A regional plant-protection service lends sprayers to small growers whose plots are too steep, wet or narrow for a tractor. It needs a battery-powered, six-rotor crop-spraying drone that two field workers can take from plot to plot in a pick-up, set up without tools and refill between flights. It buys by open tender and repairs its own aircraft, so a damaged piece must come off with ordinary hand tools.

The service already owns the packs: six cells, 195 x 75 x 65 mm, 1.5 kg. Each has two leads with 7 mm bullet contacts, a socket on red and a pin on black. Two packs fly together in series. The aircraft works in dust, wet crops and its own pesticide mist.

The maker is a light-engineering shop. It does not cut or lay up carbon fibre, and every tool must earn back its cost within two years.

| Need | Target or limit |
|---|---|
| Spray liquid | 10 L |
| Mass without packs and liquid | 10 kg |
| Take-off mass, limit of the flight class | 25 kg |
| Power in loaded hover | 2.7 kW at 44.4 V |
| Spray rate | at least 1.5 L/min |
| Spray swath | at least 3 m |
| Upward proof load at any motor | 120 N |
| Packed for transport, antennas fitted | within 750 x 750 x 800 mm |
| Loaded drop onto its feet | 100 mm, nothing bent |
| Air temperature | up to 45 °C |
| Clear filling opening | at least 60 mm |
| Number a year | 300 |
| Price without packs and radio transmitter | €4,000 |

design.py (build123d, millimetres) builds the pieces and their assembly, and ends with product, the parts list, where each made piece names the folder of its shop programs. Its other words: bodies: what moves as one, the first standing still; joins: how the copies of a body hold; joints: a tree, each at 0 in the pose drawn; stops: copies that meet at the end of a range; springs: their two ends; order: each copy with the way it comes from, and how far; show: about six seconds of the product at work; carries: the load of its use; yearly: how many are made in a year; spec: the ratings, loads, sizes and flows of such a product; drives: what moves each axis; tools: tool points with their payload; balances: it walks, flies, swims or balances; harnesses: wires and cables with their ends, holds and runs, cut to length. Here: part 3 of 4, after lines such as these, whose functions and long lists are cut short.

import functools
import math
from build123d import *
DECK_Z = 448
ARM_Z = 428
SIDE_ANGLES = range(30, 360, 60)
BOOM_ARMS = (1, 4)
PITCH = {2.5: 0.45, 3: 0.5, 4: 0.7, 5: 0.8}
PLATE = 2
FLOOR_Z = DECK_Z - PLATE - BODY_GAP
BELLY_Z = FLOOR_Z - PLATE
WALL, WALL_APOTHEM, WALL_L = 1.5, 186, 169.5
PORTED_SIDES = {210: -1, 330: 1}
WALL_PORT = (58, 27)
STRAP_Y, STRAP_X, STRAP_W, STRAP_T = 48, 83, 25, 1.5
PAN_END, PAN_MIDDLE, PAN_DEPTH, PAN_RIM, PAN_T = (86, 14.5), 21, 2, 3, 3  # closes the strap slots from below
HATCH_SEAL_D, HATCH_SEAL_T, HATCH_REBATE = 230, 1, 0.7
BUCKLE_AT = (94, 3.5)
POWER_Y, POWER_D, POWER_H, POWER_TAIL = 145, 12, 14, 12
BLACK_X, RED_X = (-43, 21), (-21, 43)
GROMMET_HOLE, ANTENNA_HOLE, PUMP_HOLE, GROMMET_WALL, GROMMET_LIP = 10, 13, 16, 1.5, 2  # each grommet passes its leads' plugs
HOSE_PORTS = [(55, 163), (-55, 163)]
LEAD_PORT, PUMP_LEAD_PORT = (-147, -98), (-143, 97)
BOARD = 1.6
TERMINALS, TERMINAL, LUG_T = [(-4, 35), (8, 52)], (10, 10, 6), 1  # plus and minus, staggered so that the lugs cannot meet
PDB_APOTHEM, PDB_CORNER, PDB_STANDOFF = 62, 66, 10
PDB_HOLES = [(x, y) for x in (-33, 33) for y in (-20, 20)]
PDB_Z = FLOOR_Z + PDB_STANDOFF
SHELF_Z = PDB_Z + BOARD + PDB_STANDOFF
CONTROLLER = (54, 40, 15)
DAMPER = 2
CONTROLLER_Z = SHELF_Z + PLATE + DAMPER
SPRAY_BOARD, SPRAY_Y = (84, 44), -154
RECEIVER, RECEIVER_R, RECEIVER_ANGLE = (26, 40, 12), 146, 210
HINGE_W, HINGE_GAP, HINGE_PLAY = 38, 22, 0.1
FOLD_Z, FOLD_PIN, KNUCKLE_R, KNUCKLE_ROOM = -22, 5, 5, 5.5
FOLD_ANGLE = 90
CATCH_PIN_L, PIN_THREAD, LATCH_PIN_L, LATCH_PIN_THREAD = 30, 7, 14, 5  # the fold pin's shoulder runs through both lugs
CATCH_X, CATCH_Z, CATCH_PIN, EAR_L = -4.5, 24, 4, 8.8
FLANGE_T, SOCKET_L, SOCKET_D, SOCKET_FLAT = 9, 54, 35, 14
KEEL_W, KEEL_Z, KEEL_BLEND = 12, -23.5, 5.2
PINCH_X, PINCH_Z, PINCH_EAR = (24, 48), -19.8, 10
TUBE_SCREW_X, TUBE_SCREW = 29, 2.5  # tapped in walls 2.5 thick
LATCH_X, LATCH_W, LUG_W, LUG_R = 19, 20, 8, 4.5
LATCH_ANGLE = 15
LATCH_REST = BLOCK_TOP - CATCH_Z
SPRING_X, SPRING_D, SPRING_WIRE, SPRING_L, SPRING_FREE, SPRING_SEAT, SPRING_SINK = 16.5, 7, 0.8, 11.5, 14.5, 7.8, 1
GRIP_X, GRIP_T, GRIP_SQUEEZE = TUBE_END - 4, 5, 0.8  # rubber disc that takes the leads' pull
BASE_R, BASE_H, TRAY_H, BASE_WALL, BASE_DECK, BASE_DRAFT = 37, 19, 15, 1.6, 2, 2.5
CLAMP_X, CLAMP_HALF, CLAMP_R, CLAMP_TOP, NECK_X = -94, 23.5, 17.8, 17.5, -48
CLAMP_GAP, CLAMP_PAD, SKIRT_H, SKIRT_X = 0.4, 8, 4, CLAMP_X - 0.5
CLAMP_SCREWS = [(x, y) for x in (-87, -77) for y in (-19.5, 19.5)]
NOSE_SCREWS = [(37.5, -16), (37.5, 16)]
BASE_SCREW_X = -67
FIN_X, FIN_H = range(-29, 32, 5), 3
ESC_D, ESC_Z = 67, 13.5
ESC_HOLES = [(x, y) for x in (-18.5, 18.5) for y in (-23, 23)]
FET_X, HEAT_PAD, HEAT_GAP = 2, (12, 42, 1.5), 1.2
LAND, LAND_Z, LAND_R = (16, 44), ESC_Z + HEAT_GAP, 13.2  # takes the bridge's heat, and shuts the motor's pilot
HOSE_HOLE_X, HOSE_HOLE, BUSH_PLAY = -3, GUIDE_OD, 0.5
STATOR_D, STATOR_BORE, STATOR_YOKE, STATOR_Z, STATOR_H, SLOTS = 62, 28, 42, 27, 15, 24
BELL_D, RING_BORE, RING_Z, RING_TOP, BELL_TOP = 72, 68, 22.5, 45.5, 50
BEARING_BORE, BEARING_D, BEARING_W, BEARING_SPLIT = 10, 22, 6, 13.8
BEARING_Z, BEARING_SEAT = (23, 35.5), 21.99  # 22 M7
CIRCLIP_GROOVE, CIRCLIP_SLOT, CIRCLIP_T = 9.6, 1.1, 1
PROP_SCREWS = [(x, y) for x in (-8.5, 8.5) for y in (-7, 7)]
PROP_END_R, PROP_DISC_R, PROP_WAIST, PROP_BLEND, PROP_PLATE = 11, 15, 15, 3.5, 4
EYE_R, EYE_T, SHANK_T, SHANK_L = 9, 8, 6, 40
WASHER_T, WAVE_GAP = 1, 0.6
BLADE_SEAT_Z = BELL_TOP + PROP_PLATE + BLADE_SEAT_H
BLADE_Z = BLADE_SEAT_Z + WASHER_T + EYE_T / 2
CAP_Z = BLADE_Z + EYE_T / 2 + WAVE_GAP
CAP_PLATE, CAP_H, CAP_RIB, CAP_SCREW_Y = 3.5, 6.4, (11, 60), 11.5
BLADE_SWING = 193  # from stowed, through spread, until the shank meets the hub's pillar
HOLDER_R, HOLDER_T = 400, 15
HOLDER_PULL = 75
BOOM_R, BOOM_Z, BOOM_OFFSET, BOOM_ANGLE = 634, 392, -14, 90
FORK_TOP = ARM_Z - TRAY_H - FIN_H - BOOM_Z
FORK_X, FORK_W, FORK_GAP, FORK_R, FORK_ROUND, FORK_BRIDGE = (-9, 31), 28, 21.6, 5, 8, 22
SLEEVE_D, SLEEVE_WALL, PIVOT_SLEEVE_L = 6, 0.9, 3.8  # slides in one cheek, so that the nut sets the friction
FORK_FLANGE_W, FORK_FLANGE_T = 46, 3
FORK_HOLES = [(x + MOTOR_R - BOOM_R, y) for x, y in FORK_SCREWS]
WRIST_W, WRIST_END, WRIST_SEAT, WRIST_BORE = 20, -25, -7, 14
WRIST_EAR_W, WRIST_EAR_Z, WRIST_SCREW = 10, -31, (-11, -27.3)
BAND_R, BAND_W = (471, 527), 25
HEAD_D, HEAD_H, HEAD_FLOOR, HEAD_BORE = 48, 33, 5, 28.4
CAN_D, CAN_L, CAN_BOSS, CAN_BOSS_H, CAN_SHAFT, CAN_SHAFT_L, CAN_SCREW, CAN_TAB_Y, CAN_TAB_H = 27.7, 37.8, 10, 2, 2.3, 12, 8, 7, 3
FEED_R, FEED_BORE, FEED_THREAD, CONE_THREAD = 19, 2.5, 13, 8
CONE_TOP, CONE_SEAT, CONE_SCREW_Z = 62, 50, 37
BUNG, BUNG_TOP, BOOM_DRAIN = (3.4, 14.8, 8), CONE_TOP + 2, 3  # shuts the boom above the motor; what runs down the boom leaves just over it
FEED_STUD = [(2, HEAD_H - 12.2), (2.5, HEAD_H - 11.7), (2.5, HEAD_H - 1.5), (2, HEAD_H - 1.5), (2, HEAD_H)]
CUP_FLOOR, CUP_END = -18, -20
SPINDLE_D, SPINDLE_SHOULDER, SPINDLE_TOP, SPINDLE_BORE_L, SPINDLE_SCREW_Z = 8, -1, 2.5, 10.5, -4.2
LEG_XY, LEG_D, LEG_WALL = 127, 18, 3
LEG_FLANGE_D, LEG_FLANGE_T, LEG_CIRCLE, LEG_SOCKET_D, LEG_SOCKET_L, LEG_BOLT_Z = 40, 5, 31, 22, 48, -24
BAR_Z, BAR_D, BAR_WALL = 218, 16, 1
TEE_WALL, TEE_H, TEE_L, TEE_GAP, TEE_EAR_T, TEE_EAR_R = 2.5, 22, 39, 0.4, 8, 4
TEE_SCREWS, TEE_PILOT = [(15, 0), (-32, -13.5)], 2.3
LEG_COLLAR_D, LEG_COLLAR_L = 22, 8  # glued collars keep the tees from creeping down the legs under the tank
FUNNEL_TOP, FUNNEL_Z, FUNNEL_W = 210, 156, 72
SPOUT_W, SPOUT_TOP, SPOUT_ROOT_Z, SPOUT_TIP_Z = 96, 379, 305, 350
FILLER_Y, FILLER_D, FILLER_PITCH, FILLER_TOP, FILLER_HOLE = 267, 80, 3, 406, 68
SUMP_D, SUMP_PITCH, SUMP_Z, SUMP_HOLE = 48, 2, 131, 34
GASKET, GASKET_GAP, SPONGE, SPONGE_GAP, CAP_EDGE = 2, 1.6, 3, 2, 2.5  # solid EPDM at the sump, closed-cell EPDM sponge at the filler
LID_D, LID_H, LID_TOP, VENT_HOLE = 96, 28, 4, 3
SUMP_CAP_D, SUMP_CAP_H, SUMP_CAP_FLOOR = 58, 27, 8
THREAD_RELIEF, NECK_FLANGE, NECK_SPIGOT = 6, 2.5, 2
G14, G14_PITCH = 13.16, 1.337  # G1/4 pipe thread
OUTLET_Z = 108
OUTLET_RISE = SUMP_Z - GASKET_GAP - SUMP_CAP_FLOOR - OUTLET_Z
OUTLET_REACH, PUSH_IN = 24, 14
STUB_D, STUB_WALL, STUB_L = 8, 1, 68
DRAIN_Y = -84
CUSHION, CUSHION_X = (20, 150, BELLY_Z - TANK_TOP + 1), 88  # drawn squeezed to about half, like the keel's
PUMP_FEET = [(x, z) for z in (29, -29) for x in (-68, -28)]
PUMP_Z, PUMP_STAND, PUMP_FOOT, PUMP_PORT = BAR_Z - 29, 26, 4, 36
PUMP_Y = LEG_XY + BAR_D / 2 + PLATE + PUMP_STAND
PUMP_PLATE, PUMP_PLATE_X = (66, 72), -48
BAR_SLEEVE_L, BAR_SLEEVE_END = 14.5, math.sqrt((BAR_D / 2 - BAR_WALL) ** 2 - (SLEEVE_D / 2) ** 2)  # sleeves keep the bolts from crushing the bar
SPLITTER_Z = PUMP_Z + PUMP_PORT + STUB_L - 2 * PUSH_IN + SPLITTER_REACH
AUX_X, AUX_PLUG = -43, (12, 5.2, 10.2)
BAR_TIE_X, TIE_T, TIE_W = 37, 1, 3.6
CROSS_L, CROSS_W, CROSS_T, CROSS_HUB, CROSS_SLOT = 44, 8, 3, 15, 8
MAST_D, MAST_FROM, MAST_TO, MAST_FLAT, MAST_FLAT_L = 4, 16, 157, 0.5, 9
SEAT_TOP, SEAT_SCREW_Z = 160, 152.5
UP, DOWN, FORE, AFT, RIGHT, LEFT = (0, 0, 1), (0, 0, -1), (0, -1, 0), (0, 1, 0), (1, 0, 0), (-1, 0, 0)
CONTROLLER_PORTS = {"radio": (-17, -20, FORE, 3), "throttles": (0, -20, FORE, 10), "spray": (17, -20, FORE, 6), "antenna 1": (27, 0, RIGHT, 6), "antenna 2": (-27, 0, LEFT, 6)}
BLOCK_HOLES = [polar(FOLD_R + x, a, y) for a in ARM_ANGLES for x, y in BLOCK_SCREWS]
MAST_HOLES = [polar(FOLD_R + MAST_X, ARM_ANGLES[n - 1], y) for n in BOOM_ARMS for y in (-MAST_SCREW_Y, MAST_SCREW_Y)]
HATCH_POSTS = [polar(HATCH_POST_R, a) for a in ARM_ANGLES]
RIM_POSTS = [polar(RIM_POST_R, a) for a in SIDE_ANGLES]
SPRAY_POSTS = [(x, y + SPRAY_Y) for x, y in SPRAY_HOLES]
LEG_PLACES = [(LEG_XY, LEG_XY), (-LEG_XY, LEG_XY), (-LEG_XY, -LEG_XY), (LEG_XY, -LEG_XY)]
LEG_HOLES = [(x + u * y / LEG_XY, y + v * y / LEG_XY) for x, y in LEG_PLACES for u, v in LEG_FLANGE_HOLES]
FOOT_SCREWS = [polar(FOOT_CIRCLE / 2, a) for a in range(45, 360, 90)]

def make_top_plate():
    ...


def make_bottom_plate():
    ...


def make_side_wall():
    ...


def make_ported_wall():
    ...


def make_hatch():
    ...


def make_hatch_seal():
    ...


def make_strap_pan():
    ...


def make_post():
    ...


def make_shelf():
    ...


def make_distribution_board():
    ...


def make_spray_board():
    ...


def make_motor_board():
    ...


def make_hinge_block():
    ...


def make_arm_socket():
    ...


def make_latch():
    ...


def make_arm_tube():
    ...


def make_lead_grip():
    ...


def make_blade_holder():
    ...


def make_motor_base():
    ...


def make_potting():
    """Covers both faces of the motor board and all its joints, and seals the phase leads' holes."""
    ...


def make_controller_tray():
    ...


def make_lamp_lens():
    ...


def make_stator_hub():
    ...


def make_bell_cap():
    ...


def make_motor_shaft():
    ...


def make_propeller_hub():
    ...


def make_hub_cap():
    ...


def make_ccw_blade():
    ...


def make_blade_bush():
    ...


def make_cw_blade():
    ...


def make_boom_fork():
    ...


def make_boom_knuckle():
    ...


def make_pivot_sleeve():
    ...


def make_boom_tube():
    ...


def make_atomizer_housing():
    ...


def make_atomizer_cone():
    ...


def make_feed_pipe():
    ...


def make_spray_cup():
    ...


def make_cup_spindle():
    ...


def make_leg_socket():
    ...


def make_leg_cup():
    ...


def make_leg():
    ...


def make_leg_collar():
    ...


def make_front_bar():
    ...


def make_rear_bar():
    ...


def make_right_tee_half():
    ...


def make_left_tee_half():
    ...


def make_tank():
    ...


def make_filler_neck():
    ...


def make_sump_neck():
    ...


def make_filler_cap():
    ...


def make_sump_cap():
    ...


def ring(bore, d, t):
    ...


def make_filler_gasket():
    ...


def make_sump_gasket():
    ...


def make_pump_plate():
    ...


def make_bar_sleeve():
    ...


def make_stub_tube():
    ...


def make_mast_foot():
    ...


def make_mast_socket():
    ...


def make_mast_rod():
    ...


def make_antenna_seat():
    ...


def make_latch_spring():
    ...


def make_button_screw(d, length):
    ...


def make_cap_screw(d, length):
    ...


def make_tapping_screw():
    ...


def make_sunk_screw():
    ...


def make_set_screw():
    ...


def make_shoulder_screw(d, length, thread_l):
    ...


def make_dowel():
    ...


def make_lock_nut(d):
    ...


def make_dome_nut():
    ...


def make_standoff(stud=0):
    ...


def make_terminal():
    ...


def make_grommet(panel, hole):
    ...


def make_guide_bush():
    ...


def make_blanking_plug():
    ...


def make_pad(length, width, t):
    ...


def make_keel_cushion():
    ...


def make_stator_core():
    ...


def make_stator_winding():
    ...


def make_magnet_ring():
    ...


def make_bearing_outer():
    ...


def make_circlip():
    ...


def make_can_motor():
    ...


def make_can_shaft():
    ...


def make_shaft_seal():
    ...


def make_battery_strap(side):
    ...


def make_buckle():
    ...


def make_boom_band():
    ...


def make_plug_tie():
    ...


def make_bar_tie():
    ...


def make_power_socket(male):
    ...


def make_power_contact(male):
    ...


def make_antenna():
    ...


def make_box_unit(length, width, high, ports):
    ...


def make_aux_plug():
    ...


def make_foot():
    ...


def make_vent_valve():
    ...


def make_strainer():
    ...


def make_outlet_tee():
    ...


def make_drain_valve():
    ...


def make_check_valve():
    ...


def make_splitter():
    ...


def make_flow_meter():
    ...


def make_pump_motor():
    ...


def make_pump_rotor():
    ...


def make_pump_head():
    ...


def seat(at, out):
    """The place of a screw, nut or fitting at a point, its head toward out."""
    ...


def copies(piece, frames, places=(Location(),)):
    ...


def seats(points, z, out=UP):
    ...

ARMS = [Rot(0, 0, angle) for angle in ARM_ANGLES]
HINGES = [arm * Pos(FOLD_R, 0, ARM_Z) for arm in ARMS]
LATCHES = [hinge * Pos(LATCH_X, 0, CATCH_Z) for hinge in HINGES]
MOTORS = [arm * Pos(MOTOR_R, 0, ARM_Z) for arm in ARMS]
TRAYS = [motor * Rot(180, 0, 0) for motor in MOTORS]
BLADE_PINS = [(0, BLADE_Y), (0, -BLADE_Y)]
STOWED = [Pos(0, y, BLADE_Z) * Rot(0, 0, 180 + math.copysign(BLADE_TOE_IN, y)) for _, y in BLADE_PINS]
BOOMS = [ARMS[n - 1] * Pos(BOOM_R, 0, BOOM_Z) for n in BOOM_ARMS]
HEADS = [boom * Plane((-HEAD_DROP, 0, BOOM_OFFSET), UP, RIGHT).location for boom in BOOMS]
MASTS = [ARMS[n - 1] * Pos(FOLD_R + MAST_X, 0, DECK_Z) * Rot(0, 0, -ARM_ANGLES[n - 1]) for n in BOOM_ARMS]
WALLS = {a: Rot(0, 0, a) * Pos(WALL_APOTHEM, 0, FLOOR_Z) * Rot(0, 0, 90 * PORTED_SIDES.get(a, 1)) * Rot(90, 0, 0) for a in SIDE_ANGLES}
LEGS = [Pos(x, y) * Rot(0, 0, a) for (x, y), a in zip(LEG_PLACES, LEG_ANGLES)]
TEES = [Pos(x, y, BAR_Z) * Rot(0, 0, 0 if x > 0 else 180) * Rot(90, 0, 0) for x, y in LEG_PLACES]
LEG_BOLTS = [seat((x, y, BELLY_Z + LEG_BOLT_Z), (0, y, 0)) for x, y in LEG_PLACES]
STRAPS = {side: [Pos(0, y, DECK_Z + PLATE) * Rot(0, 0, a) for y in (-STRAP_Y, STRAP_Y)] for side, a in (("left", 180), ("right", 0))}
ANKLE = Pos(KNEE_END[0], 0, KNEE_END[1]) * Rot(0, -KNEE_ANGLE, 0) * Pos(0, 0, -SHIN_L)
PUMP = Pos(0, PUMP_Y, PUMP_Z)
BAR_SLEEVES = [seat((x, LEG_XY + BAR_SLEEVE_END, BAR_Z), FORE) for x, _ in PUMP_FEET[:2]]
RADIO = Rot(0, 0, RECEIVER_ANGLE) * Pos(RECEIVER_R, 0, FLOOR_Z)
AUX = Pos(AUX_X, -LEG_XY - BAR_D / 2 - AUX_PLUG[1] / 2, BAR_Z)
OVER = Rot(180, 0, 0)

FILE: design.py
DECK_HOLES = [p for p in BLOCK_HOLES if p not in MAST_HOLES] + RIM_POSTS

if __name__ == "__main__":
    cup, buckle, set_screw = make_spray_cup(), make_buckle(), make_set_screw()
    assembly = Compound(children=[
        Pos(0, 0, BELLY_Z) * make_bottom_plate(),  # Bottom plate-1
        Pos(0, 0, DECK_Z - PLATE) * make_top_plate(),  # Top plate-1
        Pos(0, 0, DECK_Z) * make_hatch(),  # Hatch-1
        Pos(0, 0, DECK_Z - HATCH_REBATE) * make_hatch_seal(),  # Hatch seal-1
        *copies(make_strap_pan(), [Pos(0, y, DECK_Z - PAN_T) for y in (-STRAP_Y, STRAP_Y)]),  # Strap pan
        *copies(make_side_wall(), [WALLS[a] for a in SIDE_ANGLES if a not in PORTED_SIDES]),  # Side wall
        *copies(make_ported_wall(), [WALLS[a] for a in PORTED_SIDES]),  # Ported wall
        *copies(make_grommet(WALL, ANTENNA_HOLE), [WALLS[a] * Pos(*WALL_PORT) for a in PORTED_SIDES]),  # Wall grommet
        *copies(make_grommet(PLATE, GROMMET_HOLE), seats(HOSE_PORTS + [LEAD_PORT], BELLY_Z + PLATE / 2)),  # Floor grommet
        Pos(*PUMP_LEAD_PORT, BELLY_Z + PLATE / 2) * make_grommet(PLATE, PUMP_HOLE),  # Pump grommet-1
        *copies(make_post(), seats(HATCH_POSTS + RIM_POSTS, FLOOR_Z)),  # Post
        *copies(make_button_screw(3, 8), seats(HATCH_POSTS + RIM_POSTS, BELLY_Z, DOWN)),  # Post screw
        *copies(make_button_screw(3, 8), seats(BLOCK_HOLES, BELLY_Z, DOWN)),  # Belly screw
        *copies(make_button_screw(3, 8), seats(DECK_HOLES, DECK_Z)),  # Deck screw
        *copies(make_button_screw(3, 10), seats(HATCH_POSTS, DECK_Z + PLATE)),  # Hatch screw
        *copies(make_battery_strap("left"), STRAPS["left"]),  # Left strap
        *copies(make_battery_strap("right"), STRAPS["right"]),  # Right strap
        *copies(buckle, STRAPS["left"] + STRAPS["right"], [Pos(BUCKLE_AT[0], 0, BUCKLE_AT[1])]),  # Buckle
        *copies(make_power_socket(male=False), [Pos(x, POWER_Y, DECK_Z) for x in BLACK_X]),  # Black socket
        *copies(make_power_socket(male=True), [Pos(x, POWER_Y, DECK_Z) for x in RED_X]),  # Red socket
        *copies(make_power_contact(male=False), [Pos(x, POWER_Y, DECK_Z) for x in BLACK_X]),  # Socket contact
        *copies(make_power_contact(male=True), [Pos(x, POWER_Y, DECK_Z) for x in RED_X]),  # Pin contact
        *copies(make_standoff(), seats(PDB_HOLES + SPRAY_POSTS, FLOOR_Z)),  # Board standoff
        *copies(make_button_screw(3, 6), seats(PDB_HOLES + SPRAY_POSTS, BELLY_Z, DOWN)),  # Standoff screw
        Pos(0, 0, PDB_Z) * make_distribution_board(),  # Distribution board-1
        *copies(make_terminal(), seats(TERMINALS, PDB_Z + BOARD)),  # Battery terminal
        *copies(make_button_screw(4, 6), seats(TERMINALS, PDB_Z + BOARD + TERMINAL[2] + LUG_T)),  # Terminal screw
        Pos(0, SPRAY_Y, PDB_Z) * make_spray_board(),  # Spray board-1
        *copies(make_button_screw(3, 6), seats(SPRAY_POSTS, PDB_Z + BOARD)),  # Spray board screw
        *copies(make_standoff(stud=6), seats(PDB_HOLES, PDB_Z + BOARD)),  # Shelf standoff
        Pos(0, 0, SHELF_Z) * make_shelf(),  # Shelf-1
        *copies(make_button_screw(3, 6), seats(PDB_HOLES, SHELF_Z + PLATE)),  # Shelf screw
        Pos(0, 0, SHELF_Z + PLATE) * make_pad(CONTROLLER[0] - 4, CONTROLLER[1] - 4, DAMPER),  # Damping pad-1
        Pos(0, 0, CONTROLLER_Z) * make_box_unit(*CONTROLLER, CONTROLLER_PORTS.values()),  # Flight controller-1
        RADIO * make_box_unit(*RECEIVER, [(-RECEIVER[0] / 2, 0, LEFT, 3)]),  # Receiver-1
        *copies(make_hinge_block(), HINGES),  # Hinge block
        *copies(make_shoulder_screw(FOLD_PIN, HINGE_W, PIN_THREAD), HINGES, [seat((0, -HINGE_W / 2, FOLD_Z), FORE)]),  # Fold pin
        *copies(make_lock_nut(4), HINGES, [seat((0, HINGE_W / 2, FOLD_Z), AFT)]),  # Fold nut
        *copies(make_shoulder_screw(CATCH_PIN, CATCH_PIN_L, PIN_THREAD), HINGES, [seat((CATCH_X, -HINGE_W / 2, CATCH_Z), FORE)]),  # Catch pin
        *copies(make_arm_socket(), HINGES),  # Arm socket
        *copies(make_cap_screw(3, 12), HINGES, [seat((x, 0.5 - KEEL_W / 2, PINCH_Z), FORE) for x in PINCH_X]),  # Pinch screw
        *copies(make_button_screw(2.5, 6), HINGES, [seat((TUBE_SCREW_X, side * SOCKET_D / 2, 0), (0, side, 0)) for side in (-1, 1)]),  # Tube screw
        *copies(make_latch(), LATCHES),  # Latch
        *copies(make_shoulder_screw(CATCH_PIN, LATCH_PIN_L, LATCH_PIN_THREAD), LATCHES, [seat((0, -LATCH_W / 2, 0), FORE)]),  # Latch pin
        *copies(make_latch_spring(), LATCHES, [Pos(SPRING_X, 0, LATCH_REST - SPRING_SINK)]),  # Latch spring
        *copies(make_arm_tube(), HINGES, [Pos(FLANGE_T, 0, 0)]),  # Arm tube
        *copies(make_lead_grip(), MOTORS, [Plane((GRIP_X - GRIP_T / 2, 0, 0), AFT, RIGHT).location]),  # Lead grip
        *copies(make_blade_holder(), ARMS, [Plane((HOLDER_R, 0, ARM_Z), AFT, RIGHT).location]),  # Blade holder
        *copies(make_motor_base(), MOTORS),  # Motor base
        *copies(make_controller_tray(), TRAYS),  # Controller tray
        *copies(make_lamp_lens(), TRAYS),  # Lamp lens
        *copies(make_blanking_plug(), [t for n, t in enumerate(TRAYS, 1) if n not in BOOM_ARMS], [Pos(HOSE_HOLE_X, 0, TRAY_H + FIN_H)]),  # Blanking plug
        *copies(make_guide_bush(), [TRAYS[n - 1] for n in BOOM_ARMS], [Pos(HOSE_HOLE_X, 0, TRAY_H - BASE_WALL) * OVER]),  # Hose bush
        *copies(make_cap_screw(3, 16), MOTORS, seats(CLAMP_SCREWS, CLAMP_PAD)),  # Clamp screw
        *copies(make_button_screw(3, 20), MOTORS, seats(NOSE_SCREWS, -TRAY_H, DOWN)),  # Nose screw
        *copies(make_button_screw(2.5, 6), MOTORS, [Pos(BASE_SCREW_X, 0, CLAMP_TOP)]),  # Base screw
        *copies(make_motor_board(), MOTORS, [Pos(0, 0, ESC_Z) * OVER]),  # Motor board
        *copies(make_button_screw(2.5, 6), MOTORS, seats(ESC_HOLES, ESC_Z - BOARD, DOWN)),  # Motor board screw
        *copies(make_pad(*HEAT_PAD), MOTORS, [Pos(FET_X, 0, LAND_Z - HEAT_PAD[2])]),  # Thermal pad
        *copies(make_potting(), MOTORS),  # Potting
        *copies(make_stator_hub(), MOTORS),  # Stator hub
        *copies(make_button_screw(4, 8), MOTORS, seats(FOOT_SCREWS, BASE_H - BASE_DECK, DOWN)),  # Motor screw
        *copies(make_stator_core(), MOTORS),  # Stator core
        *copies(make_stator_winding(), MOTORS),  # Stator winding
        *copies(make_bearing_outer(), MOTORS, [Pos(0, 0, z) for z in BEARING_Z]),  # Bearing outer ring
        *copies(ring(BEARING_BORE, BEARING_SPLIT, BEARING_W), MOTORS, [Pos(0, 0, z) for z in BEARING_Z]),  # Bearing inner ring

        *copies(make_magnet_ring(), MOTORS),  # Magnet ring
        *copies(make_bell_cap(), MOTORS),  # Bell cap
        *copies(make_motor_shaft(), MOTORS),  # Motor shaft
        *copies(make_circlip(), MOTORS, [Pos(0, 0, BEARING_Z[0] - CIRCLIP_T)]),  # Circlip
        *copies(make_propeller_hub(), MOTORS),  # Propeller hub
        *copies(make_cap_screw(3, 10), MOTORS, seats(PROP_SCREWS, BELL_TOP + PROP_PLATE)),  # Hub screw
        *copies(make_dowel(), MOTORS, seats(BLADE_PINS, BELL_TOP)),  # Blade pin
        *copies(ring(5.3, 10, WASHER_T), MOTORS, seats(BLADE_PINS, BLADE_SEAT_Z)),  # Blade washer
        *copies(make_ccw_blade(), MOTORS[0::2], STOWED),  # CCW blade
        *copies(make_cw_blade(), MOTORS[1::2], STOWED),  # CW blade
        *copies(make_blade_bush(), MOTORS, seats(BLADE_PINS, BLADE_Z - EYE_T / 2)),  # Blade bush
        *copies(ring(5.3, 10, WAVE_GAP), MOTORS, seats(BLADE_PINS, BLADE_Z + EYE_T / 2)),  # Blade wave washer
        *copies(make_hub_cap(), MOTORS, [Pos(0, 0, CAP_Z)]),  # Hub cap
        *copies(make_button_screw(3, 12), MOTORS, seats([(0, -CAP_SCREW_Y), (0, CAP_SCREW_Y)], CAP_Z + CAP_H)),  # Hub cap screw
        *copies(make_boom_fork(), BOOMS),  # Boom fork
        *copies(make_button_screw(3, 8), BOOMS, seats(FORK_HOLES, FORK_TOP - FORK_FLANGE_T, DOWN)),  # Fork screw
        *copies(make_button_screw(4, 35), BOOMS, [seat((0, -FORK_W / 2, 0), FORE)]),  # Boom bolt
        *copies(make_lock_nut(4), BOOMS, [seat((0, FORK_GAP / 2 + PIVOT_SLEEVE_L + 0.5, 0), AFT)]),  # Boom nut
        *copies(ring(4.3, 9, 0.8), BOOMS, [seat((0, -WRIST_W / 2, 0), FORE)]),  # Boom washer
        *copies(ring(4.3, 9, 0.5), BOOMS, [seat((0, FORK_GAP / 2 + PIVOT_SLEEVE_L, 0), AFT)]),  # Boom wave washer
        *copies(ring(4.3, 9, 0.8), BOOMS, [seat((0, WRIST_W / 2, 0), AFT)]),  # Boom thrust washer
        *copies(make_pivot_sleeve(), BOOMS, [seat((0, FORK_GAP / 2, 0), AFT)]),  # Pivot sleeve
        *copies(make_boom_knuckle(), BOOMS),  # Boom knuckle
        *copies(make_cap_screw(3, 10), BOOMS, [seat((WRIST_SCREW[0], 0.3 - WRIST_EAR_W / 2, WRIST_SCREW[1]), FORE)]),  # Knuckle screw
        *copies(make_boom_tube(), BOOMS, [Pos(WRIST_SEAT, 0, BOOM_OFFSET)]),  # Boom tube
        *copies(ring(*BUNG), HEADS, [Pos(0, 0, BUNG_TOP - BUNG[2])]),  # Boom bung
        *copies(make_boom_band(), [ARMS[n - 1] * Pos(r, 0, ARM_Z) for n, r in zip(BOOM_ARMS, BAND_R)]),  # Boom band
        *copies(make_atomizer_cone(), HEADS),  # Atomizer cone
        *copies(make_atomizer_housing(), HEADS),  # Atomizer housing
        *copies(make_cap_screw(2.5, 10), HEADS, seats([(0, -FEED_R), (0, FEED_R)], CONE_SCREW_Z)),  # Cone screw
        *copies(make_feed_pipe(), HEADS, [Pos(FEED_R, 0, 0)]),  # Feed pipe
        *copies(make_can_motor(), HEADS, [Pos(0, 0, HEAD_FLOOR)]),  # Atomizer motor
        *copies(make_can_shaft(), HEADS, [Pos(0, 0, HEAD_FLOOR)]),  # Atomizer shaft
        *copies(make_button_screw(2.5, 8), HEADS, seats([(0, -CAN_SCREW), (0, CAN_SCREW)], -0.5, DOWN)),  # Can screw
        *copies(ring(2.7, 6, 0.5), HEADS, seats([(0, -CAN_SCREW), (0, CAN_SCREW)], 0, DOWN)),  # Can washer
        *copies(make_shaft_seal(), HEADS),  # Shaft seal
        *copies(make_cup_spindle(), HEADS),  # Cup spindle
        *copies(set_screw, HEADS, [seat((side * (CAN_SHAFT / 2 + 3), 0, SPINDLE_SCREW_Z), (side, 0, 0)) for side in (-1, 1)]),  # Spindle screw
        HEADS[0] * cup,  # Purple cup-1
        HEADS[1] * cup,  # Red cup-1
        *copies(make_dome_nut(), HEADS, [seat((0, 0, CUP_END), DOWN)]),  # Cup nut
        *copies(make_leg_socket(), [Pos(x, y, BELLY_Z) * Rot(0, 0, 0 if y > 0 else 180) for x, y in LEG_PLACES]),  # Leg socket
        *copies(make_button_screw(3, 6), seats(LEG_HOLES, FLOOR_Z)),  # Leg socket screw
        *copies(make_leg_collar(), LEGS, [Pos(0, 0, BAR_Z - TEE_H / 2 - 0.2 - LEG_COLLAR_L)]),  # Leg collar
        *copies(make_leg(), LEGS),  # Leg
        *copies(make_leg_cup(), seats(LEG_PLACES, DECK_Z - PLATE)),  # Leg cup
        *copies(make_foot(), LEGS, [ANKLE]),  # Foot
        *copies(make_button_screw(4, 30), LEG_BOLTS, [Pos(0, 0, LEG_SOCKET_D / 2)]),  # Leg bolt
        *copies(make_lock_nut(4), LEG_BOLTS, [OVER * Pos(0, 0, LEG_SOCKET_D / 2)]),  # Leg nut
        Pos(0, -LEG_XY, BAR_Z) * make_front_bar(),  # Front bar-1
        Pos(0, LEG_XY, BAR_Z) * make_rear_bar(),  # Rear bar-1
        *copies(make_right_tee_half(), TEES),  # Right tee half
        *copies(make_left_tee_half(), TEES, [Rot(0, 180, 0)]),  # Left tee half
        *copies(make_tapping_screw(), TEES, seats(TEE_SCREWS, TEE_EAR_T)),  # Tee screw
        make_tank(),  # Tank-1
        Pos(0, FILLER_Y, SPOUT_TOP) * make_filler_neck(),  # Filler neck-1
        Pos(0, 0, FUNNEL_Z) * OVER * make_sump_neck(),  # Sump neck-1
        *copies(make_pad(*CUSHION), [Pos(x, 0, BELLY_Z - CUSHION[2]) for x in (-CUSHION_X, CUSHION_X)]),  # Tank cushion
        *copies(make_keel_cushion(), [Rot(0, 0, a) * Pos(0, -LEG_XY, BAR_Z) for a in (0, 180)]),  # Keel cushion
        Pos(0, FILLER_Y, FILLER_TOP + SPONGE_GAP - SPONGE) * make_filler_gasket(),  # Filler gasket-1
        Pos(0, FILLER_Y, FILLER_TOP + SPONGE_GAP) * make_filler_cap(),  # Filler cap-1
        Pos(0, FILLER_Y, FILLER_TOP + SPONGE_GAP) * make_vent_valve(),  # Vent valve-1
        Pos(0, 0, SUMP_Z - GASKET_GAP) * make_sump_gasket(),  # Sump gasket-1
        Pos(0, 0, SUMP_Z - GASKET_GAP) * make_strainer(),  # Strainer-1
        Pos(0, 0, SUMP_Z - GASKET_GAP) * OVER * make_sump_cap(),  # Sump cap-1
        Pos(0, 0, OUTLET_Z) * make_outlet_tee(),  # Outlet tee-1
        seat((0, PUSH_IN - OUTLET_REACH, OUTLET_Z), FORE) * make_stub_tube(),  # Stub tube-1
        Pos(0, DRAIN_Y, OUTLET_Z) * make_drain_valve(),  # Drain valve-1
        Pos(0, DRAIN_Y, OUTLET_Z + PUSH_IN) * ring(STUB_D, 19, 4),  # Drain collar-1
        Pos(0, OUTLET_REACH, OUTLET_Z) * make_flow_meter(),  # Flow meter-1
        PUMP * Pos(0, -PUMP_STAND, 0) * Rot(90, 0, 0) * make_pump_plate(),  # Pump plate-1
        PUMP * make_pump_motor(),  # Pump motor-1
        PUMP * make_pump_rotor(),  # Pump rotor-1
        PUMP * make_pump_head(),  # Pump head-1
        *copies(make_button_screw(4, 30), BAR_SLEEVES, [Pos(0, 0, BAR_SLEEVE_L)]),  # Pump bolt
        *copies(make_bar_sleeve(), BAR_SLEEVES),  # Bar sleeve
        *copies(make_button_screw(4, 12), [PUMP], [seat((x, -PUMP_STAND - PLATE, z), FORE) for x, z in PUMP_FEET[2:]]),  # Pump screw
        *copies(make_lock_nut(4), [PUMP], [seat((x, PUMP_FOOT - PUMP_STAND, z), AFT) for x, z in PUMP_FEET]),  # Pump nut
        PUMP * Pos(0, 0, PUMP_PORT - PUSH_IN) * make_check_valve(),  # Check valve-1
        Pos(0, PUMP_Y, SPLITTER_Z) * make_splitter(),  # Delivery tee-1
        AUX * make_aux_plug(),  # Accessory plug-1
        Pos(AUX_X, -LEG_XY, BAR_Z) * make_plug_tie(),  # Plug tie-1
        Pos(BAR_TIE_X, -LEG_XY, BAR_Z) * make_bar_tie(),  # Bar tie-1
        *copies(make_mast_foot(), MASTS),  # Mast foot
        *copies(make_button_screw(3, 12), seats(MAST_HOLES, DECK_Z + CROSS_T)),  # Mast screw
        *copies(make_mast_socket(), MASTS),  # Mast socket
        *copies(make_sunk_screw(), MASTS, [Pos(0, 0, 0.09) * OVER]),  # Mast socket screw
        *copies(make_mast_rod(), MASTS),  # Mast rod
        *copies(make_antenna_seat(), MASTS),  # Antenna seat
        *copies(set_screw, MASTS, [seat((0, MAST_D / 2 - MAST_FLAT + 3, SEAT_SCREW_Z), AFT)]),  # Seat screw
        *copies(make_antenna(), MASTS, [Pos(0, 0, SEAT_TOP)]),  # Antenna
    ])


# ---------------------------------------------------------------- Parts list

AL, DIE_CAST, STAINLESS = "aluminium 6061-T6", "aluminium A380", "stainless steel 303"
HARD_AL, SPRING_STEEL, STEEL_TUBE = "aluminium 7075-T6", "stainless spring steel 301", "stainless steel 304"
LAMINATE, NYLON, ACETAL, EPDM = "phenolic laminate", "PA6-GF30", "acetal (POM)", "rubber EPDM"
BRIGHT, BLACK, POWDER_BLACK, CARBON = "aluminium", "#18191b anodised", "#18191b paint", "#383a3e plastic"
MOTOR_KIT = "frameless brushless outrunner motor 6215, 180 rpm/V, 48 V 1500 W"
CAN_MOTOR = "small brushed DC motor 385, 12 V 18 W, 9000 rpm at 13 mN m"
PUMP_UNIT = "brushless diaphragm pump with motor and controller, 48 V 60 W, 5 L/min"  # 3.5 bar at most
BULLET, BULLET_PIN = "AS150 bullet socket 7 mm, 150 A", "AS150 anti-spark bullet plug 7 mm, 150 A"
STRAP = "hook-and-loop strap 25 mm with buckle"
DRAIN = "push-in stop fitting 8 mm, elbow"


def made(folder, material, finish, **more):
    return {"folder": folder, "material": material, "finish": finish, **more}


def bought(name, material, finish, grams, **more):
    return {"bought": name, "material": material, "finish": finish, "grams": grams, **more}


def thread(male, d, start, end, pitch=None):
    return {"male": male, "d": d, "pitch": pitch or PITCH[d], "from": list(start), "to": list(end)}


def axial_thread(male, d, z0, z1, pitch=None):
    return thread(male, d, (0, 0, z0), (0, 0, z1), pitch)


def shoulder_screw(d, length, thread_l, grams):
    return bought(f"low-head shoulder screw {d} x {length:g}, M{d - 1}, A2-70", "stainless steel", "stainless steel", grams, threads=[axial_thread(True, d - 1, -length, -length - thread_l)])


# Screws in metal threads and the cup nuts go in with medium threadlocker, which is not drawn
STANDARD = {
    "ISO7380 M2.5x6": ["Motor board screw", "Tube screw", "Base screw"], "ISO7380 M2.5x8": ["Can screw"], "ISO7380 M3x6": ["Standoff screw", "Spray board screw", "Shelf screw", "Leg socket screw"],
    "ISO7380 M3x8": ["Post screw", "Belly screw", "Deck screw", "Fork screw"], "ISO7380 M3x10": ["Hatch screw"],
    "ISO7380 M3x12": ["Hub cap screw", "Mast screw"], "ISO7380 M3x20": ["Nose screw"], "ISO7380 M4x6": ["Terminal screw"], "ISO7380 M4x8": ["Motor screw"], "ISO7380 M4x12": ["Pump screw"],
    "ISO7380 M4x30": ["Leg bolt", "Pump bolt"], "ISO7380 M4x35": ["Boom bolt"], "ISO4762 M2.5x10": ["Cone screw"], "ISO4762 M3x10": ["Hub screw", "Knuckle screw"],
    "ISO4762 M3x12": ["Pinch screw"], "TAPPING 2.9x16": ["Tee screw"], "ISO4762 M3x16": ["Clamp screw"], "ISO10642 M3x8": ["Mast socket screw"],
    "ISO4026 M3x3": ["Spindle screw", "Seat screw"], "ISO10511 M4": ["Boom nut", "Fold nut", "Leg nut", "Pump nut"], "DIN1587 M4": ["Cup nut"],
    "ISO7089 M4": ["Boom thrust washer"], "NYLON M2.5": ["Can washer"], "NYLON M5": ["Blade washer"], "NYLON M4": ["Boom washer"], "DIN137 M4": ["Boom wave washer"],
    "BEARING 6900": ["Bearing outer ring", "Bearing inner ring"],
}

PIECES = {
    "Bottom plate": made("bottom_plate", LAMINATE, CARBON),
    "Top plate": made("top_plate", LAMINATE, CARBON),
    "Hatch": made("hatch", LAMINATE, CARBON),
    "Hatch seal": made("hatch_seal", "foam", "black foam"),
    "Strap pan": made("strap_pan", LAMINATE, CARBON),
    "Side wall": made("side_wall", LAMINATE, CARBON),
    "Ported wall": made("ported_wall", LAMINATE, CARBON),
    "Shelf": made("shelf", LAMINATE, CARBON),
    "Post": made("post", AL, "#a51d22 anodised"),
    "Distribution board": made("distribution_board", "FR4", "green"),
    "Spray board": made("spray_board", "FR4", "green"),
    "Motor board": made("motor_board", "FR4", "green"),
    "Hinge block": made("hinge_block", AL, BRIGHT),
    "Arm socket": made("arm_socket", AL, BRIGHT),
    "Latch": made("latch", AL, BRIGHT),
    "Latch spring": made("latch_spring", SPRING_STEEL, "stainless steel"),
    "Arm tube": made("arm_tube", AL, "#202225 anodised"),
    "Lead grip": made("lead_grip", EPDM, "black rubber"),
    "Blade holder": made("blade_holder", "foam", "#242422 foam"),
    "Motor base": made("motor_base", DIE_CAST, POWDER_BLACK),
    "Controller tray": made("controller_tray", DIE_CAST, POWDER_BLACK),
    "Lamp lens": made("lamp_lens", "PC", "#e9e6dc plastic"),
    "Stator hub": made("stator_hub", AL, BLACK),
    "Bell cap": made("bell_cap", AL, BLACK),
    "Motor shaft": made("motor_shaft", STAINLESS, "stainless steel"),
    "Propeller hub": made("propeller_hub", AL, BLACK),
    "Hub cap": made("hub_cap", AL, BLACK),
    "CCW blade": made("ccw_blade", NYLON, "#666c73 plastic"),
    "CW blade": made("cw_blade", NYLON, "#666c73 plastic"),
    "Boom fork": made("boom_fork", AL, BLACK),
    "Boom knuckle": made("boom_knuckle", AL, BLACK),
    "Pivot sleeve": made("pivot_sleeve", STEEL_TUBE, "stainless steel"),
    "Boom tube": made("boom_tube", AL, "#202225 anodised"),
    "Atomizer cone": made("atomizer_cone", AL, BLACK),
    "Atomizer housing": made("atomizer_housing", ACETAL, "black plastic", threads=[thread(False, 5, (FEED_R, 0, HEAD_H), (FEED_R, 0, HEAD_H - FEED_THREAD))]),
    "Feed pipe": made("feed_pipe", STAINLESS, "stainless steel", threads=[axial_thread(True, 5, FEED_STUD[0][1], FEED_STUD[2][1])]),
    "Cup spindle": made("cup_spindle", STAINLESS, "stainless steel"),
    "Purple cup": made("spray_cup", AL, "#8e1a86 anodised"),
    "Red cup": made("spray_cup", AL, "#c2481c anodised"),
    "Leg socket": made("leg_socket", AL, BLACK),
    "Leg cup": made("leg_cup", AL, BLACK),
    "Leg": made("leg", AL, BLACK),
    "Leg collar": made("leg_collar", AL, BLACK),
    "Front bar": made("front_bar", AL, BLACK),
    "Rear bar": made("rear_bar", AL, BLACK),
    "Right tee half": made("right_tee_half", NYLON, "black plastic"),
    "Left tee half": made("left_tee_half", NYLON, "black plastic"),
    "Tank": made("tank", "HDPE", "#f4dc0a plastic"),
    "Filler neck": made("filler_neck", "HDPE", "#f4dc0a plastic", threads=[axial_thread(True, FILLER_D, FILLER_TOP - SPOUT_TOP, NECK_FLANGE + THREAD_RELIEF, FILLER_PITCH)]),
    "Sump neck": made("sump_neck", "HDPE", "#f4dc0a plastic", threads=[axial_thread(True, SUMP_D, FUNNEL_Z - SUMP_Z, NECK_FLANGE + THREAD_RELIEF, SUMP_PITCH)]),
    "Filler cap": made("filler_cap", "PP", "white plastic", threads=[axial_thread(False, FILLER_D, LID_TOP - LID_H, -THREAD_RELIEF, FILLER_PITCH)]),
    "Sump cap": made("sump_cap", "PP", "white plastic", threads=[axial_thread(False, SUMP_D, SUMP_CAP_FLOOR - SUMP_CAP_H, -THREAD_RELIEF, SUMP_PITCH)]),
    "Filler gasket": made("filler_gasket", "foam", "black foam"),
    "Sump gasket": made("sump_gasket", EPDM, "black rubber"),
    "Pump plate": made("pump_plate", LAMINATE, CARBON),
    "Bar sleeve": made("bar_sleeve", STEEL_TUBE, "stainless steel"),
    "Stub tube": made("stub_tube", "PA6", "white plastic"),
    "Mast foot": made("mast_foot", AL, BLACK),
    "Mast socket": made("mast_socket", AL, BLACK),
    "Mast rod": made("mast_rod", HARD_AL, BLACK),
    "Antenna seat": made("antenna_seat", AL, BLACK),
    **{name: {"bought": standard, **({"finish": "stainless steel"} if standard.startswith(("ISO7380", "ISO4762")) else {})} for standard, names in STANDARD.items() for name in names},
    "Fold pin": shoulder_screw(FOLD_PIN, HINGE_W, PIN_THREAD, 7.3),
    "Catch pin": shoulder_screw(CATCH_PIN, CATCH_PIN_L, PIN_THREAD, 4),
    "Latch pin": shoulder_screw(CATCH_PIN, LATCH_PIN_L, LATCH_PIN_THREAD, 2.3),
    "Blade wave washer": bought("wave washer 5.3 x 10 x 0.2, 1.2 high when free, 70 N/mm", "stainless spring steel 301", "stainless steel", 0.1),
    "Blade pin": bought("hardened dowel pin 5 m6 x 20, steel, ISO 8734", "hardened steel, 60 HRC", "ground steel", 3.08),
    "Blade bush": bought("plain bronze bush 5 x 7 x 8", "phosphor bronze", "bronze", 1.3),
    "Shaft seal": bought("rotary shaft lip seal 4 x 8 x 2, FKM, greased", "rubber FKM", "black rubber", 0.2),
    "Boom bung": bought("silicone bung for a 14 mm bore, one hole", "silicone", "white rubber", 1.5),
    "Battery terminal": bought("board screw terminal M4, 10 x 10, 85 A", "brass", "tin", 4.5, threads=[axial_thread(False, 4, TERMINAL[2], 0)]),
    "Hose bush": bought("flanged plain bush 15 x 17 x 17, flange 23, plastic", "filled pa6 with solid lubricant", "dark grey plastic", 1.51),
    "Circlip": bought("shaft circlip DIN 471 10 x 1, groove 9.6 x 1.1", "spring steel", "blackened steel", 0.4),
    "Board standoff": bought("brass pillar M3 x 10", "brass", "brass", 1.7, threads=[axial_thread(False, 3, 0, PDB_STANDOFF)]),
    "Shelf standoff": bought("brass pillar M3 x 10 with 6 mm stud", "brass", "brass", 2.2,
                             threads=[axial_thread(True, 3, 0, -6), axial_thread(False, 3, PDB_STANDOFF, PDB_STANDOFF - 6)]),
    "Wall grommet": bought("low grommet 13 x 10 for 1.5 mm sheet", "rubber", "black rubber", 0.7),
    "Pump grommet": bought("low grommet 16 x 13 for 2 mm sheet", "rubber", "black rubber", 0.9),
    "Floor grommet": bought("low grommet 10 x 7 for 2 mm sheet", "rubber", "black rubber", 0.6),
    "Blanking plug": bought("rubber blanking plug 17 mm", EPDM, "black rubber", 1.2),
    "Thermal pad": bought("self-adhesive insulating thermal gap pad 1.5 mm, 3 W/m K", "acrylic rubber", "#8d94a0 rubber", 1.9),
    "Potting": bought("clear two-part silicone potting resin", "silicone", "clear", 26),
    "Damping pad": bought("double-sided damping foam 2 mm", "foam", "dark grey foam", 1),
    "Tank cushion": bought("self-adhesive soft foam strip 20 x 15", "foam", "black foam", 3),
    "Keel cushion": bought("self-adhesive EPDM foam strip 10 x 10", "foam", "black foam", 0.5),
    "Left strap": bought(STRAP, "webbing", "#121214 fabric", 9, flexible=True),
    "Right strap": bought(STRAP, "webbing", "#121214 fabric", 9, flexible=True),
    "Buckle": bought(STRAP, ACETAL, "black plastic", 1.5),
    "Boom band": bought("hook-and-loop band 25 mm", "webbing", "#121214 fabric", 4, flexible=True),
    "Black socket": bought(BULLET, "PA6", "black plastic", 1.6),
    "Red socket": bought(BULLET_PIN, "PA6", "#d8241c plastic", 1.6),
    "Pin contact": bought(BULLET_PIN, "brass", "gold", 8),
    "Socket contact": bought(BULLET, "brass", "gold", 8),
    "Flight controller": bought("flight controller for crop sprayers, with gyros, barometer and two supply inputs, 5 V 3 W", "aluminium", "#3a3d42 paint", 55),
    "Receiver": bought("radio receiver 2.4 GHz with S.Bus, 5 V 0.5 W", "ABS", "black plastic", 14),
    "Antenna": bought("satellite antenna with compass, 5 V 0.5 W", "ASA", "#efece4 plastic", 36),
    "Accessory plug": bought("XT30 plug", "PA6", "#e8c217 plastic", 1.2),
    "Plug tie": bought("nylon tie band 3.6 x 100", "PA6", "black plastic", 0.4, flexible=True),
    "Bar tie": bought("nylon tie band 3.6 x 100", "PA6", "black plastic", 0.4, flexible=True),
    "Stator core": bought(MOTOR_KIT, "laminated silicon steel", "steel", 165),
    "Stator winding": bought(MOTOR_KIT, "copper", "copper", 60),
    "Magnet ring": bought(MOTOR_KIT, "steel ring with neodymium magnets", BLACK, 95),
    "Atomizer motor": bought(CAN_MOTOR, "steel", "zinc steel", 68, threads=[thread(False, 2.5, (0, y, 0), (0, y, 4)) for y in (-CAN_SCREW, CAN_SCREW)]),
    "Atomizer shaft": bought(CAN_MOTOR, "steel", "steel", 1.4),
    "Pump motor": bought(PUMP_UNIT, "aluminium", BLACK, 188),
    "Pump rotor": bought(PUMP_UNIT, "steel", "steel", 105),
    "Pump head": bought(PUMP_UNIT, "PP", "black plastic", 95),
    "Flow meter": bought("turbine flow meter with 12 mm stem and push-in socket, 0.3 to 6 L/min, 5 V", ACETAL, "black plastic", 28),
    "Outlet tee": bought("push-in branch tee G1/4 with O-ring, 12 and 8 mm", ACETAL, "black plastic", 24,
                         threads=[axial_thread(True, G14, OUTLET_RISE, OUTLET_RISE + SUMP_CAP_FLOOR - 1, G14_PITCH)]),
    "Check valve": bought("spring check valve with 8 mm stems, opens at 0.3 bar", ACETAL, "black plastic", 9),  # keeps the tank from siphoning out
    "Delivery tee": bought("push-in reducing tee, 8 to 6 mm", ACETAL, "black plastic", 10),
    "Drain valve": bought(DRAIN, ACETAL, "black plastic", 10),
    "Drain collar": bought(DRAIN, ACETAL, "#1f6fd0 plastic", 1),
    "Strainer": bought("tank strainer basket 30 x 26 with 50-mesh screen", "PP", "white plastic", 3),
    "Vent valve": bought("umbrella vent valve 14 mm", "silicone", "white rubber", 0.3),
    "Foot": bought("rubber tube cap 18 mm", EPDM, "black rubber", 7),
}


# ---------------------------------------------------------------- What holds, what moves, and in which order it goes together


def of(n, *names, each=1):
    """The copies that belong to the n-th of several like units."""
    return [f"{name}-{(n - 1) * each + k + 1}" for name in names for k in range(each)]


def spot(frame, x=0, y=0, z=0):
    return [round(v, 3) for v in (frame * Pos(x, y, z)).position]


def way(frame, direction):
    return [round(v, 6) for v in (frame * Pos(direction)).position - frame.position]


def put(names, toward=None, travel=30, frame=Location(), **more):
    return {"put": names, **({"from": way(frame, toward), "travel": travel} if toward else {}), **more}


def joint(name, kind, on, frame, at, axis, **more):
    return {"name": name, "type": kind, "on": on, "moves": name, "at": spot(frame, *at), "axis": way(frame, axis), **more}


def stop(name, at, between):
    return {"joint": name, "at": at, "between": between}


bodies, joins, joints, stops, springs, drives = {"body": []}, [], [], [], [], []
arm_steps, tray_steps, latch_steps, boom_steps, propeller_steps = [], [], [], [], []

for n, (arm, hinge, latch, motor) in enumerate(zip(ARMS, HINGES, LATCHES, MOTORS), 1):
    hand = 1 if n % 2 else -1
    blades = of((n + 1) // 2, "CCW blade" if hand > 0 else "CW blade", each=2)
    plug = of(BOOM_ARMS.index(n) + 1, "Hose bush") if n in BOOM_ARMS else of(n - sum(b < n for b in BOOM_ARMS), "Blanking plug")
    outer, inner, tube_screws = of(n, "Bearing outer ring", each=2), of(n, "Bearing inner ring", each=2), of(n, "Tube screw", each=2)
    bodies[f"arm {n}"] = (of(n, "Arm socket", "Latch spring", "Arm tube", "Lead grip", "Motor base", "Controller tray", "Lamp lens", "Base screw", "Motor board", "Thermal pad", "Potting",
                             "Stator hub", "Stator core", "Stator winding") + of(n, "Pinch screw", "Nose screw", each=2)
                          + of(n, "Clamp screw", "Motor screw", "Motor board screw", each=4) + outer + tube_screws + plug)
    bodies[f"latch {n}"] = of(n, "Latch", "Latch pin")
    bodies[f"holder {n}"] = of(n, "Blade holder")
    bodies[f"rotor {n}"] = (of(n, "Magnet ring", "Bell cap", "Motor shaft", "Circlip", "Propeller hub", "Hub cap") + inner + of(n, "Hub screw", each=4)
                            + of(n, "Blade pin", "Blade washer", "Blade wave washer", "Hub cap screw", each=2))
    joins += [of(n, "Arm socket", "Arm tube") + ["clamp"], of(n, "Motor base", "Arm tube") + ["clamp"], of(n, "Controller tray", "Arm tube") + ["clamp"],
              of(n, "Lamp lens", "Controller tray") + ["glue"], of(n, "Stator core", "Stator hub") + ["glue"], of(n, "Magnet ring", "Bell cap") + ["press"],
              of(n, "Motor shaft", "Bell cap") + ["press"], of(n, "Circlip", "Motor shaft") + ["snap"], of(n, "Thermal pad", "Motor base") + ["glue"],
              of(n, "Potting", "Motor base") + ["glue"], of(n, "Lead grip", "Arm tube") + ["press"], *[[race, f"Stator hub-{n}", "press"] for race in outer],
              *[[race, f"Motor shaft-{n}", "press"] for race in inner],  # a push fit between collar and circlip
              *[[pin, f"Propeller hub-{n}", "press"] for pin in of(n, "Blade pin", each=2)],  # H7/m6, shut in between bell and hub cap
              *[[p, f"Controller tray-{n}", "press"] for p in plug]]
    joints += [joint(f"arm {n}", "hinge", "body", hinge, (0, 0, FOLD_Z), AFT, range=[0, FOLD_ANGLE], after={f"latch {n}": LATCH_ANGLE}, lifted=True,
                     holds_by=of(n, "Latch", "Catch pin")),
               joint(f"latch {n}", "hinge", f"arm {n}", latch, (0, 0, 0), AFT, range=[0, LATCH_ANGLE]),
               joint(f"holder {n}", "slide", f"arm {n}", arm, (HOLDER_R, 0, ARM_Z), LEFT, range=[0, HOLDER_PULL], loose=True),  # then it is lifted off the arm
               joint(f"rotor {n}", "hinge", f"arm {n}", motor, (0, 0, STATOR_Z), (0, 0, hand))]
    blade_steps = []
    for side, blade, bush, washer, (_, y) in zip("ab", blades, of(n, "Blade bush", each=2), of(n, "Blade wave washer", each=2), BLADE_PINS):
        bodies[f"blade {n}{side}"] = [blade, bush]
        joins.append([blade, bush, "overmould"])
        blade_steps.append([{"group": f"blade {n}{side}", "steps": [put([bush]), put([blade], UP)]}, put([f"@blade {n}{side}"], UP)])
        joints.append(joint(f"blade {n}{side}", "hinge", f"rotor {n}", motor, (0, y, BLADE_Z), DOWN if y > 0 else UP, range=[0, BLADE_SWING], holds_by=[washer, blade]))
    stops += [stop(f"arm {n}", 0, of(n, "Arm socket", "Hinge block")), stop(f"arm {n}", FOLD_ANGLE, of(n, "Arm socket", "Hinge block")),
              stop(f"latch {n}", 0, of(n, "Latch", "Arm socket")), stop(f"latch {n}", LATCH_ANGLE, of(n, "Latch", "Arm socket"))]
    springs.append({"copy": f"Latch spring-{n}", "from": [f"arm {n}", spot(latch, SPRING_X, 0, LATCH_REST - SPRING_SINK)],
                    "to": [f"latch {n}", spot(latch, SPRING_X, 0, LATCH_REST - SPRING_SINK + SPRING_L)]})
    drives.append({"joint": f"rotor {n}", "by": of(n, "Stator core", "Magnet ring"), "rated": 1.2, "peak": 2.5, "speed": 31000})  # at peak torque the propeller lifts 90 N
    arm_steps += [
        {"group": f"bell {n}", "steps": [put(of(n, "Bell cap")), put(of(n, "Motor shaft"), UP, 40), put(of(n, "Magnet ring"), DOWN)]},
        {"group": f"motor {n}", "steps": [put(of(n, "Stator hub")), put([outer[1], inner[1]], UP), put(of(n, "Stator core", "Stator winding"), UP),
                                         put([f"@bell {n}"], UP),  # a tube anvil backs the upper inner ring through the empty lower seat
                                         put([outer[0], inner[0]], DOWN),  # pressed on both rings at once, the hub held by its foot threads and the shaft's head backed
                                         put(of(n, "Circlip"), DOWN)]},
        {"group": f"arm {n}", "steps": [put(of(n, "Arm socket")), put(of(n, "Arm tube"), RIGHT, 60, arm), put(of(n, "Pinch screw", each=2), FORE, 30, arm),
                                       put(tube_screws[:1], FORE, 20, arm), put(tube_screws[1:], AFT, 20, arm),
                                       put(of(n, "Lead grip"), RIGHT, 20, arm), put(of(n, "Motor base"), UP), put(of(n, "Base screw"), UP), put([f"@motor {n}"], UP),
                                       put(of(n, "Motor screw", each=4), DOWN, 50), put(of(n, "Thermal pad"), DOWN, 50), put(of(n, "Motor board"), DOWN, 50),
                                       put(of(n, "Motor board screw", each=4), DOWN, 50), put(of(n, "Potting"), in_place="poured")]},
        put([f"@arm {n}"], RIGHT, 60, arm), put(of(n, "Fold pin"), FORE, 50, arm), put(of(n, "Fold nut"), AFT, 20, arm)]
    latch_steps += [put(of(n, "Latch spring"), UP), put(of(n, "Latch"), UP), put(of(n, "Latch pin", "Catch pin"), FORE, 45, arm)]
    tray_steps += [
        {"group": f"tray {n}", "steps": [put(of(n, "Controller tray")), put(of(n, "Lamp lens"), UP), put(plug, UP if n in BOOM_ARMS else DOWN)]},
        put([f"@tray {n}"], DOWN), put(of(n, "Clamp screw", each=4), UP), put(of(n, "Nose screw", each=2), DOWN, 40)]
    propeller_steps += [
        {"group": f"hub {n}", "steps": [put(of(n, "Propeller hub")), put(of(n, "Blade pin", each=2), UP)]},
        put([f"@hub {n}"], UP), put(of(n, "Hub screw", each=4), UP), put(of(n, "Blade washer", each=2), UP), *[step for steps in blade_steps[::-hand] for step in steps],
        put(of(n, "Blade wave washer", each=2), UP), put(of(n, "Hub cap"), UP), put(of(n, "Hub cap screw", each=2), UP),
        put(of(n, "Blade holder"), path=[way(arm, (-HOLDER_PULL, 0, 0)), [0, 0, 60]])]

for k, (n, boom, head) in enumerate(zip(BOOM_ARMS, BOOMS, HEADS), 1):
    cup_name, set_screws = ("Purple cup-1", "Red cup-1")[k - 1], of(k, "Spindle screw", each=2)
    bodies[f"arm {n}"] += of(k, "Boom fork", "Boom bolt", "Boom nut", "Boom washer", "Boom thrust washer", "Pivot sleeve", "Boom wave washer") + of(k, "Fork screw", each=4)
    bodies[f"band {k}"] = of(k, "Boom band")
    bodies[f"boom {k}"] = (of(k, "Boom knuckle", "Knuckle screw", "Boom tube", "Boom bung", "Atomizer cone", "Atomizer housing", "Feed pipe", "Atomizer motor", "Shaft seal")
                           + of(k, "Cone screw", "Can screw", "Can washer", each=2))
    bodies[f"cup {k}"] = of(k, "Atomizer shaft", "Cup spindle", "Cup nut") + set_screws + [cup_name]
    joins += [of(k, "Boom knuckle", "Boom tube") + ["clamp"], of(k, "Boom tube", "Atomizer cone") + ["glue"],
              of(k, "Boom bung", "Boom tube") + ["press"], of(k, "Shaft seal", "Atomizer housing") + ["press"]]
    joints += [joint(f"band {k}", "slide", f"arm {n}", ARMS[n - 1], (BAND_R[k - 1], 0, ARM_Z), FORE, range=[0, 60], loose=True),  # it is peeled open and unwound
               joint(f"boom {k}", "hinge", f"arm {n}", boom, (0, 0, 0), FORE, range=[0, BOOM_ANGLE], holds_by=of(k, "Boom washer", "Boom knuckle")),
               joint(f"cup {k}", "hinge", f"boom {k}", head, (0, 0, HEAD_FLOOR), DOWN)]
    stops += [stop(f"boom {k}", at, of(k, "Boom knuckle", "Boom fork")) for at in (0, BOOM_ANGLE)]
    drives.append({"joint": f"cup {k}", "by": of(k, "Atomizer motor", "Atomizer shaft"), "rated": 0.013, "peak": 0.04, "speed": 54000})
    boom_steps += [
        {"group": f"atomizer {k}", "steps": [put(of(k, "Atomizer housing")), put(of(k, "Shaft seal"), DOWN, 20, head), put(of(k, "Atomizer motor", "Atomizer shaft"), UP, 50, head),
                                            put(of(k, "Can washer", each=2), DOWN, 20, head), put(of(k, "Can screw", each=2), DOWN, 20, head),
                                            put(of(k, "Feed pipe"), UP, 20, head), put(of(k, "Cup spindle"), DOWN, 20, head),
                                            put(set_screws[:1], LEFT, 30, head), put(set_screws[1:], RIGHT, 30, head), put([cup_name], DOWN, 30, head), put(of(k, "Cup nut"), DOWN, 20, head)]},
        {"group": f"boom {k}", "steps": [put(of(k, "Boom knuckle")), put(of(k, "Boom tube"), LEFT, 30, boom), put(of(k, "Knuckle screw"), FORE, 20, boom),
                                        put(of(k, "Boom bung"), LEFT, 30, boom), put(of(k, "Atomizer cone"), LEFT, 30, boom)]},
        put(of(k, "Boom fork"), DOWN), put(of(k, "Fork screw", each=4), DOWN), put([f"@boom {k}"], DOWN), put(of(k, "Boom washer", "Boom thrust washer"), DOWN, 40),
        put(of(k, "Boom bolt"), FORE, 45, boom), *[put(of(k, name), AFT, 20, boom) for name in ("Pivot sleeve", "Boom wave washer", "Boom nut")],
        put([f"@atomizer {k}"], LEFT, 60, boom), put(of(k, "Cone screw", each=2), RIGHT, 20, boom)]

bodies["pump"] = ["Pump rotor-1"]
bodies["filler cap"] = of(1, "Filler cap", "Vent valve", "Filler gasket")
joints += [joint("pump", "hinge", "body", PUMP, (PUMP_PLATE_X, 0, 0), RIGHT),
           joint("filler cap", "screw", "body", Location(), (0, FILLER_Y, FILLER_TOP), UP, pitch=FILLER_PITCH, range=[0, 2880], comes_out=True)]
drives.append({"joint": "pump", "by": of(1, "Pump motor", "Pump rotor"), "rated": 0.15, "peak": 0.3, "speed": 18000})

STRAP_COPIES = of(1, "Left strap", "Right strap", each=2)
SOCKET_COPIES = of(1, "Black socket", "Red socket", each=2)
joins += [["Damping pad-1", "Shelf-1", "glue"], ["Flight controller-1", "Damping pad-1", "glue"], ["Receiver-1", "Bottom plate-1", "glue"],
          ["Filler neck-1", "Tank-1", "weld"], ["Sump neck-1", "Tank-1", "weld"],
          *[[strap, "Hatch-1", "tie"] for strap in STRAP_COPIES],  # threaded through two slots and closed on itself
          *[[cup, "Top plate-1", "glue"] for cup in of(1, "Leg cup", each=4)],  # the epoxy sets with the deck screwed down
          ["Filler gasket-1", "Filler cap-1", "press"], ["Vent valve-1", "Filler cap-1", "press"], ["Strainer-1", "Sump gasket-1", "press"],
          ["Stub tube-1", "Outlet tee-1", "press"], ["Stub tube-1", "Drain valve-1", "press"], ["Flow meter-1", "Outlet tee-1", "press"],
          ["Check valve-1", "Pump head-1", "press"], ["Check valve-1", "Delivery tee-1", "press"],  # these five are held by push-in collets and sealed by their O-rings
          ["Hatch seal-1", "Top plate-1", "glue"], *[[pan, "Hatch-1", "glue"] for pan in of(1, "Strap pan", each=2)],
          *[[terminal, "Distribution board-1", "solder"] for terminal in of(1, "Battery terminal", each=2)],
          ["Keel cushion-1", "Front bar-1", "glue"], ["Keel cushion-2", "Rear bar-1", "glue"],
          ["Bar tie-1", "Front bar-1", "tie"], ["Plug tie-1", "Front bar-1", "tie"], ["Plug tie-1", "Accessory plug-1", "tie"],
          *[[socket, "Top plate-1", "glue"] for socket in SOCKET_COPIES], *[[pad, "Bottom plate-1", "glue"] for pad in of(1, "Tank cushion", each=2)]]

leg_steps, mast_steps = [], []
pump_steps = [put(["Pump plate-1"], AFT), put(of(1, "Pump motor", "Pump rotor", "Pump head"), AFT, 60), put(of(1, "Bar sleeve", each=2), FORE),
              put(of(1, "Pump bolt", "Pump screw", each=2), FORE, 35), put(of(1, "Pump nut", each=4), AFT), put(["Check valve-1"], UP), put(["Delivery tee-1"], UP)]

for k, (bar, out) in enumerate((("Rear bar-1", AFT), ("Front bar-1", FORE)), 1):
    frame = [put([bar]), *[put([f"@leg {n}"], out) for n in (2 * k - 1, 2 * k)], put(of(3 - k, "Keel cushion"), -Vector(out))]
    for n in (2 * k - 1, 2 * k):
        tee = TEES[n - 1]
        leg_steps.append({"group": f"leg {n}", "steps": [put(of(n, "Leg")), put(of(n, "Leg collar"), UP, 250)]})  # from the top, since it cannot pass the knee
        frame += [put(of(n, "Left tee half"), DOWN, 30, tee), put(of(n, "Right tee half"), UP, 30, tee), put(of(n, "Tee screw", each=2), UP, 30, tee),
                  put(of(n, "Foot"), DOWN, 40, LEGS[n - 1] * ANKLE)]
        joins += [of(n, "Foot", "Leg") + ["press"], of(n, "Leg collar", "Leg") + ["glue"], *[[half, tube, "clamp"] for half in of(n, "Right tee half", "Left tee half") for tube in (f"Leg-{n}", bar)]]
    leg_steps += [
        {"group": f"leg frame {k}", "steps": frame + (pump_steps if out == AFT else [])},
        put([f"@leg frame {k}"], DOWN, 300), put(of(k, "Leg bolt", each=2), out, 40), put(of(k, "Leg nut", each=2), -Vector(out), 20)]
for k in (1, 2):
    joins += [of(k, "Mast rod", "Mast socket") + ["glue"], of(k, "Antenna", "Antenna seat") + ["glue"]]
    mast_steps += [
        {"group": f"mast {k}", "steps": [put(of(k, "Mast foot")), put(of(k, "Mast socket"), UP), put(of(k, "Mast socket screw"), DOWN), put(of(k, "Mast rod"), UP)]},
        put([f"@mast {k}"], UP), put(of(k, "Mast screw", each=2), UP), put(of(k, "Antenna seat"), UP), put(of(k, "Seat screw"), AFT), put(of(k, "Antenna"), UP)]
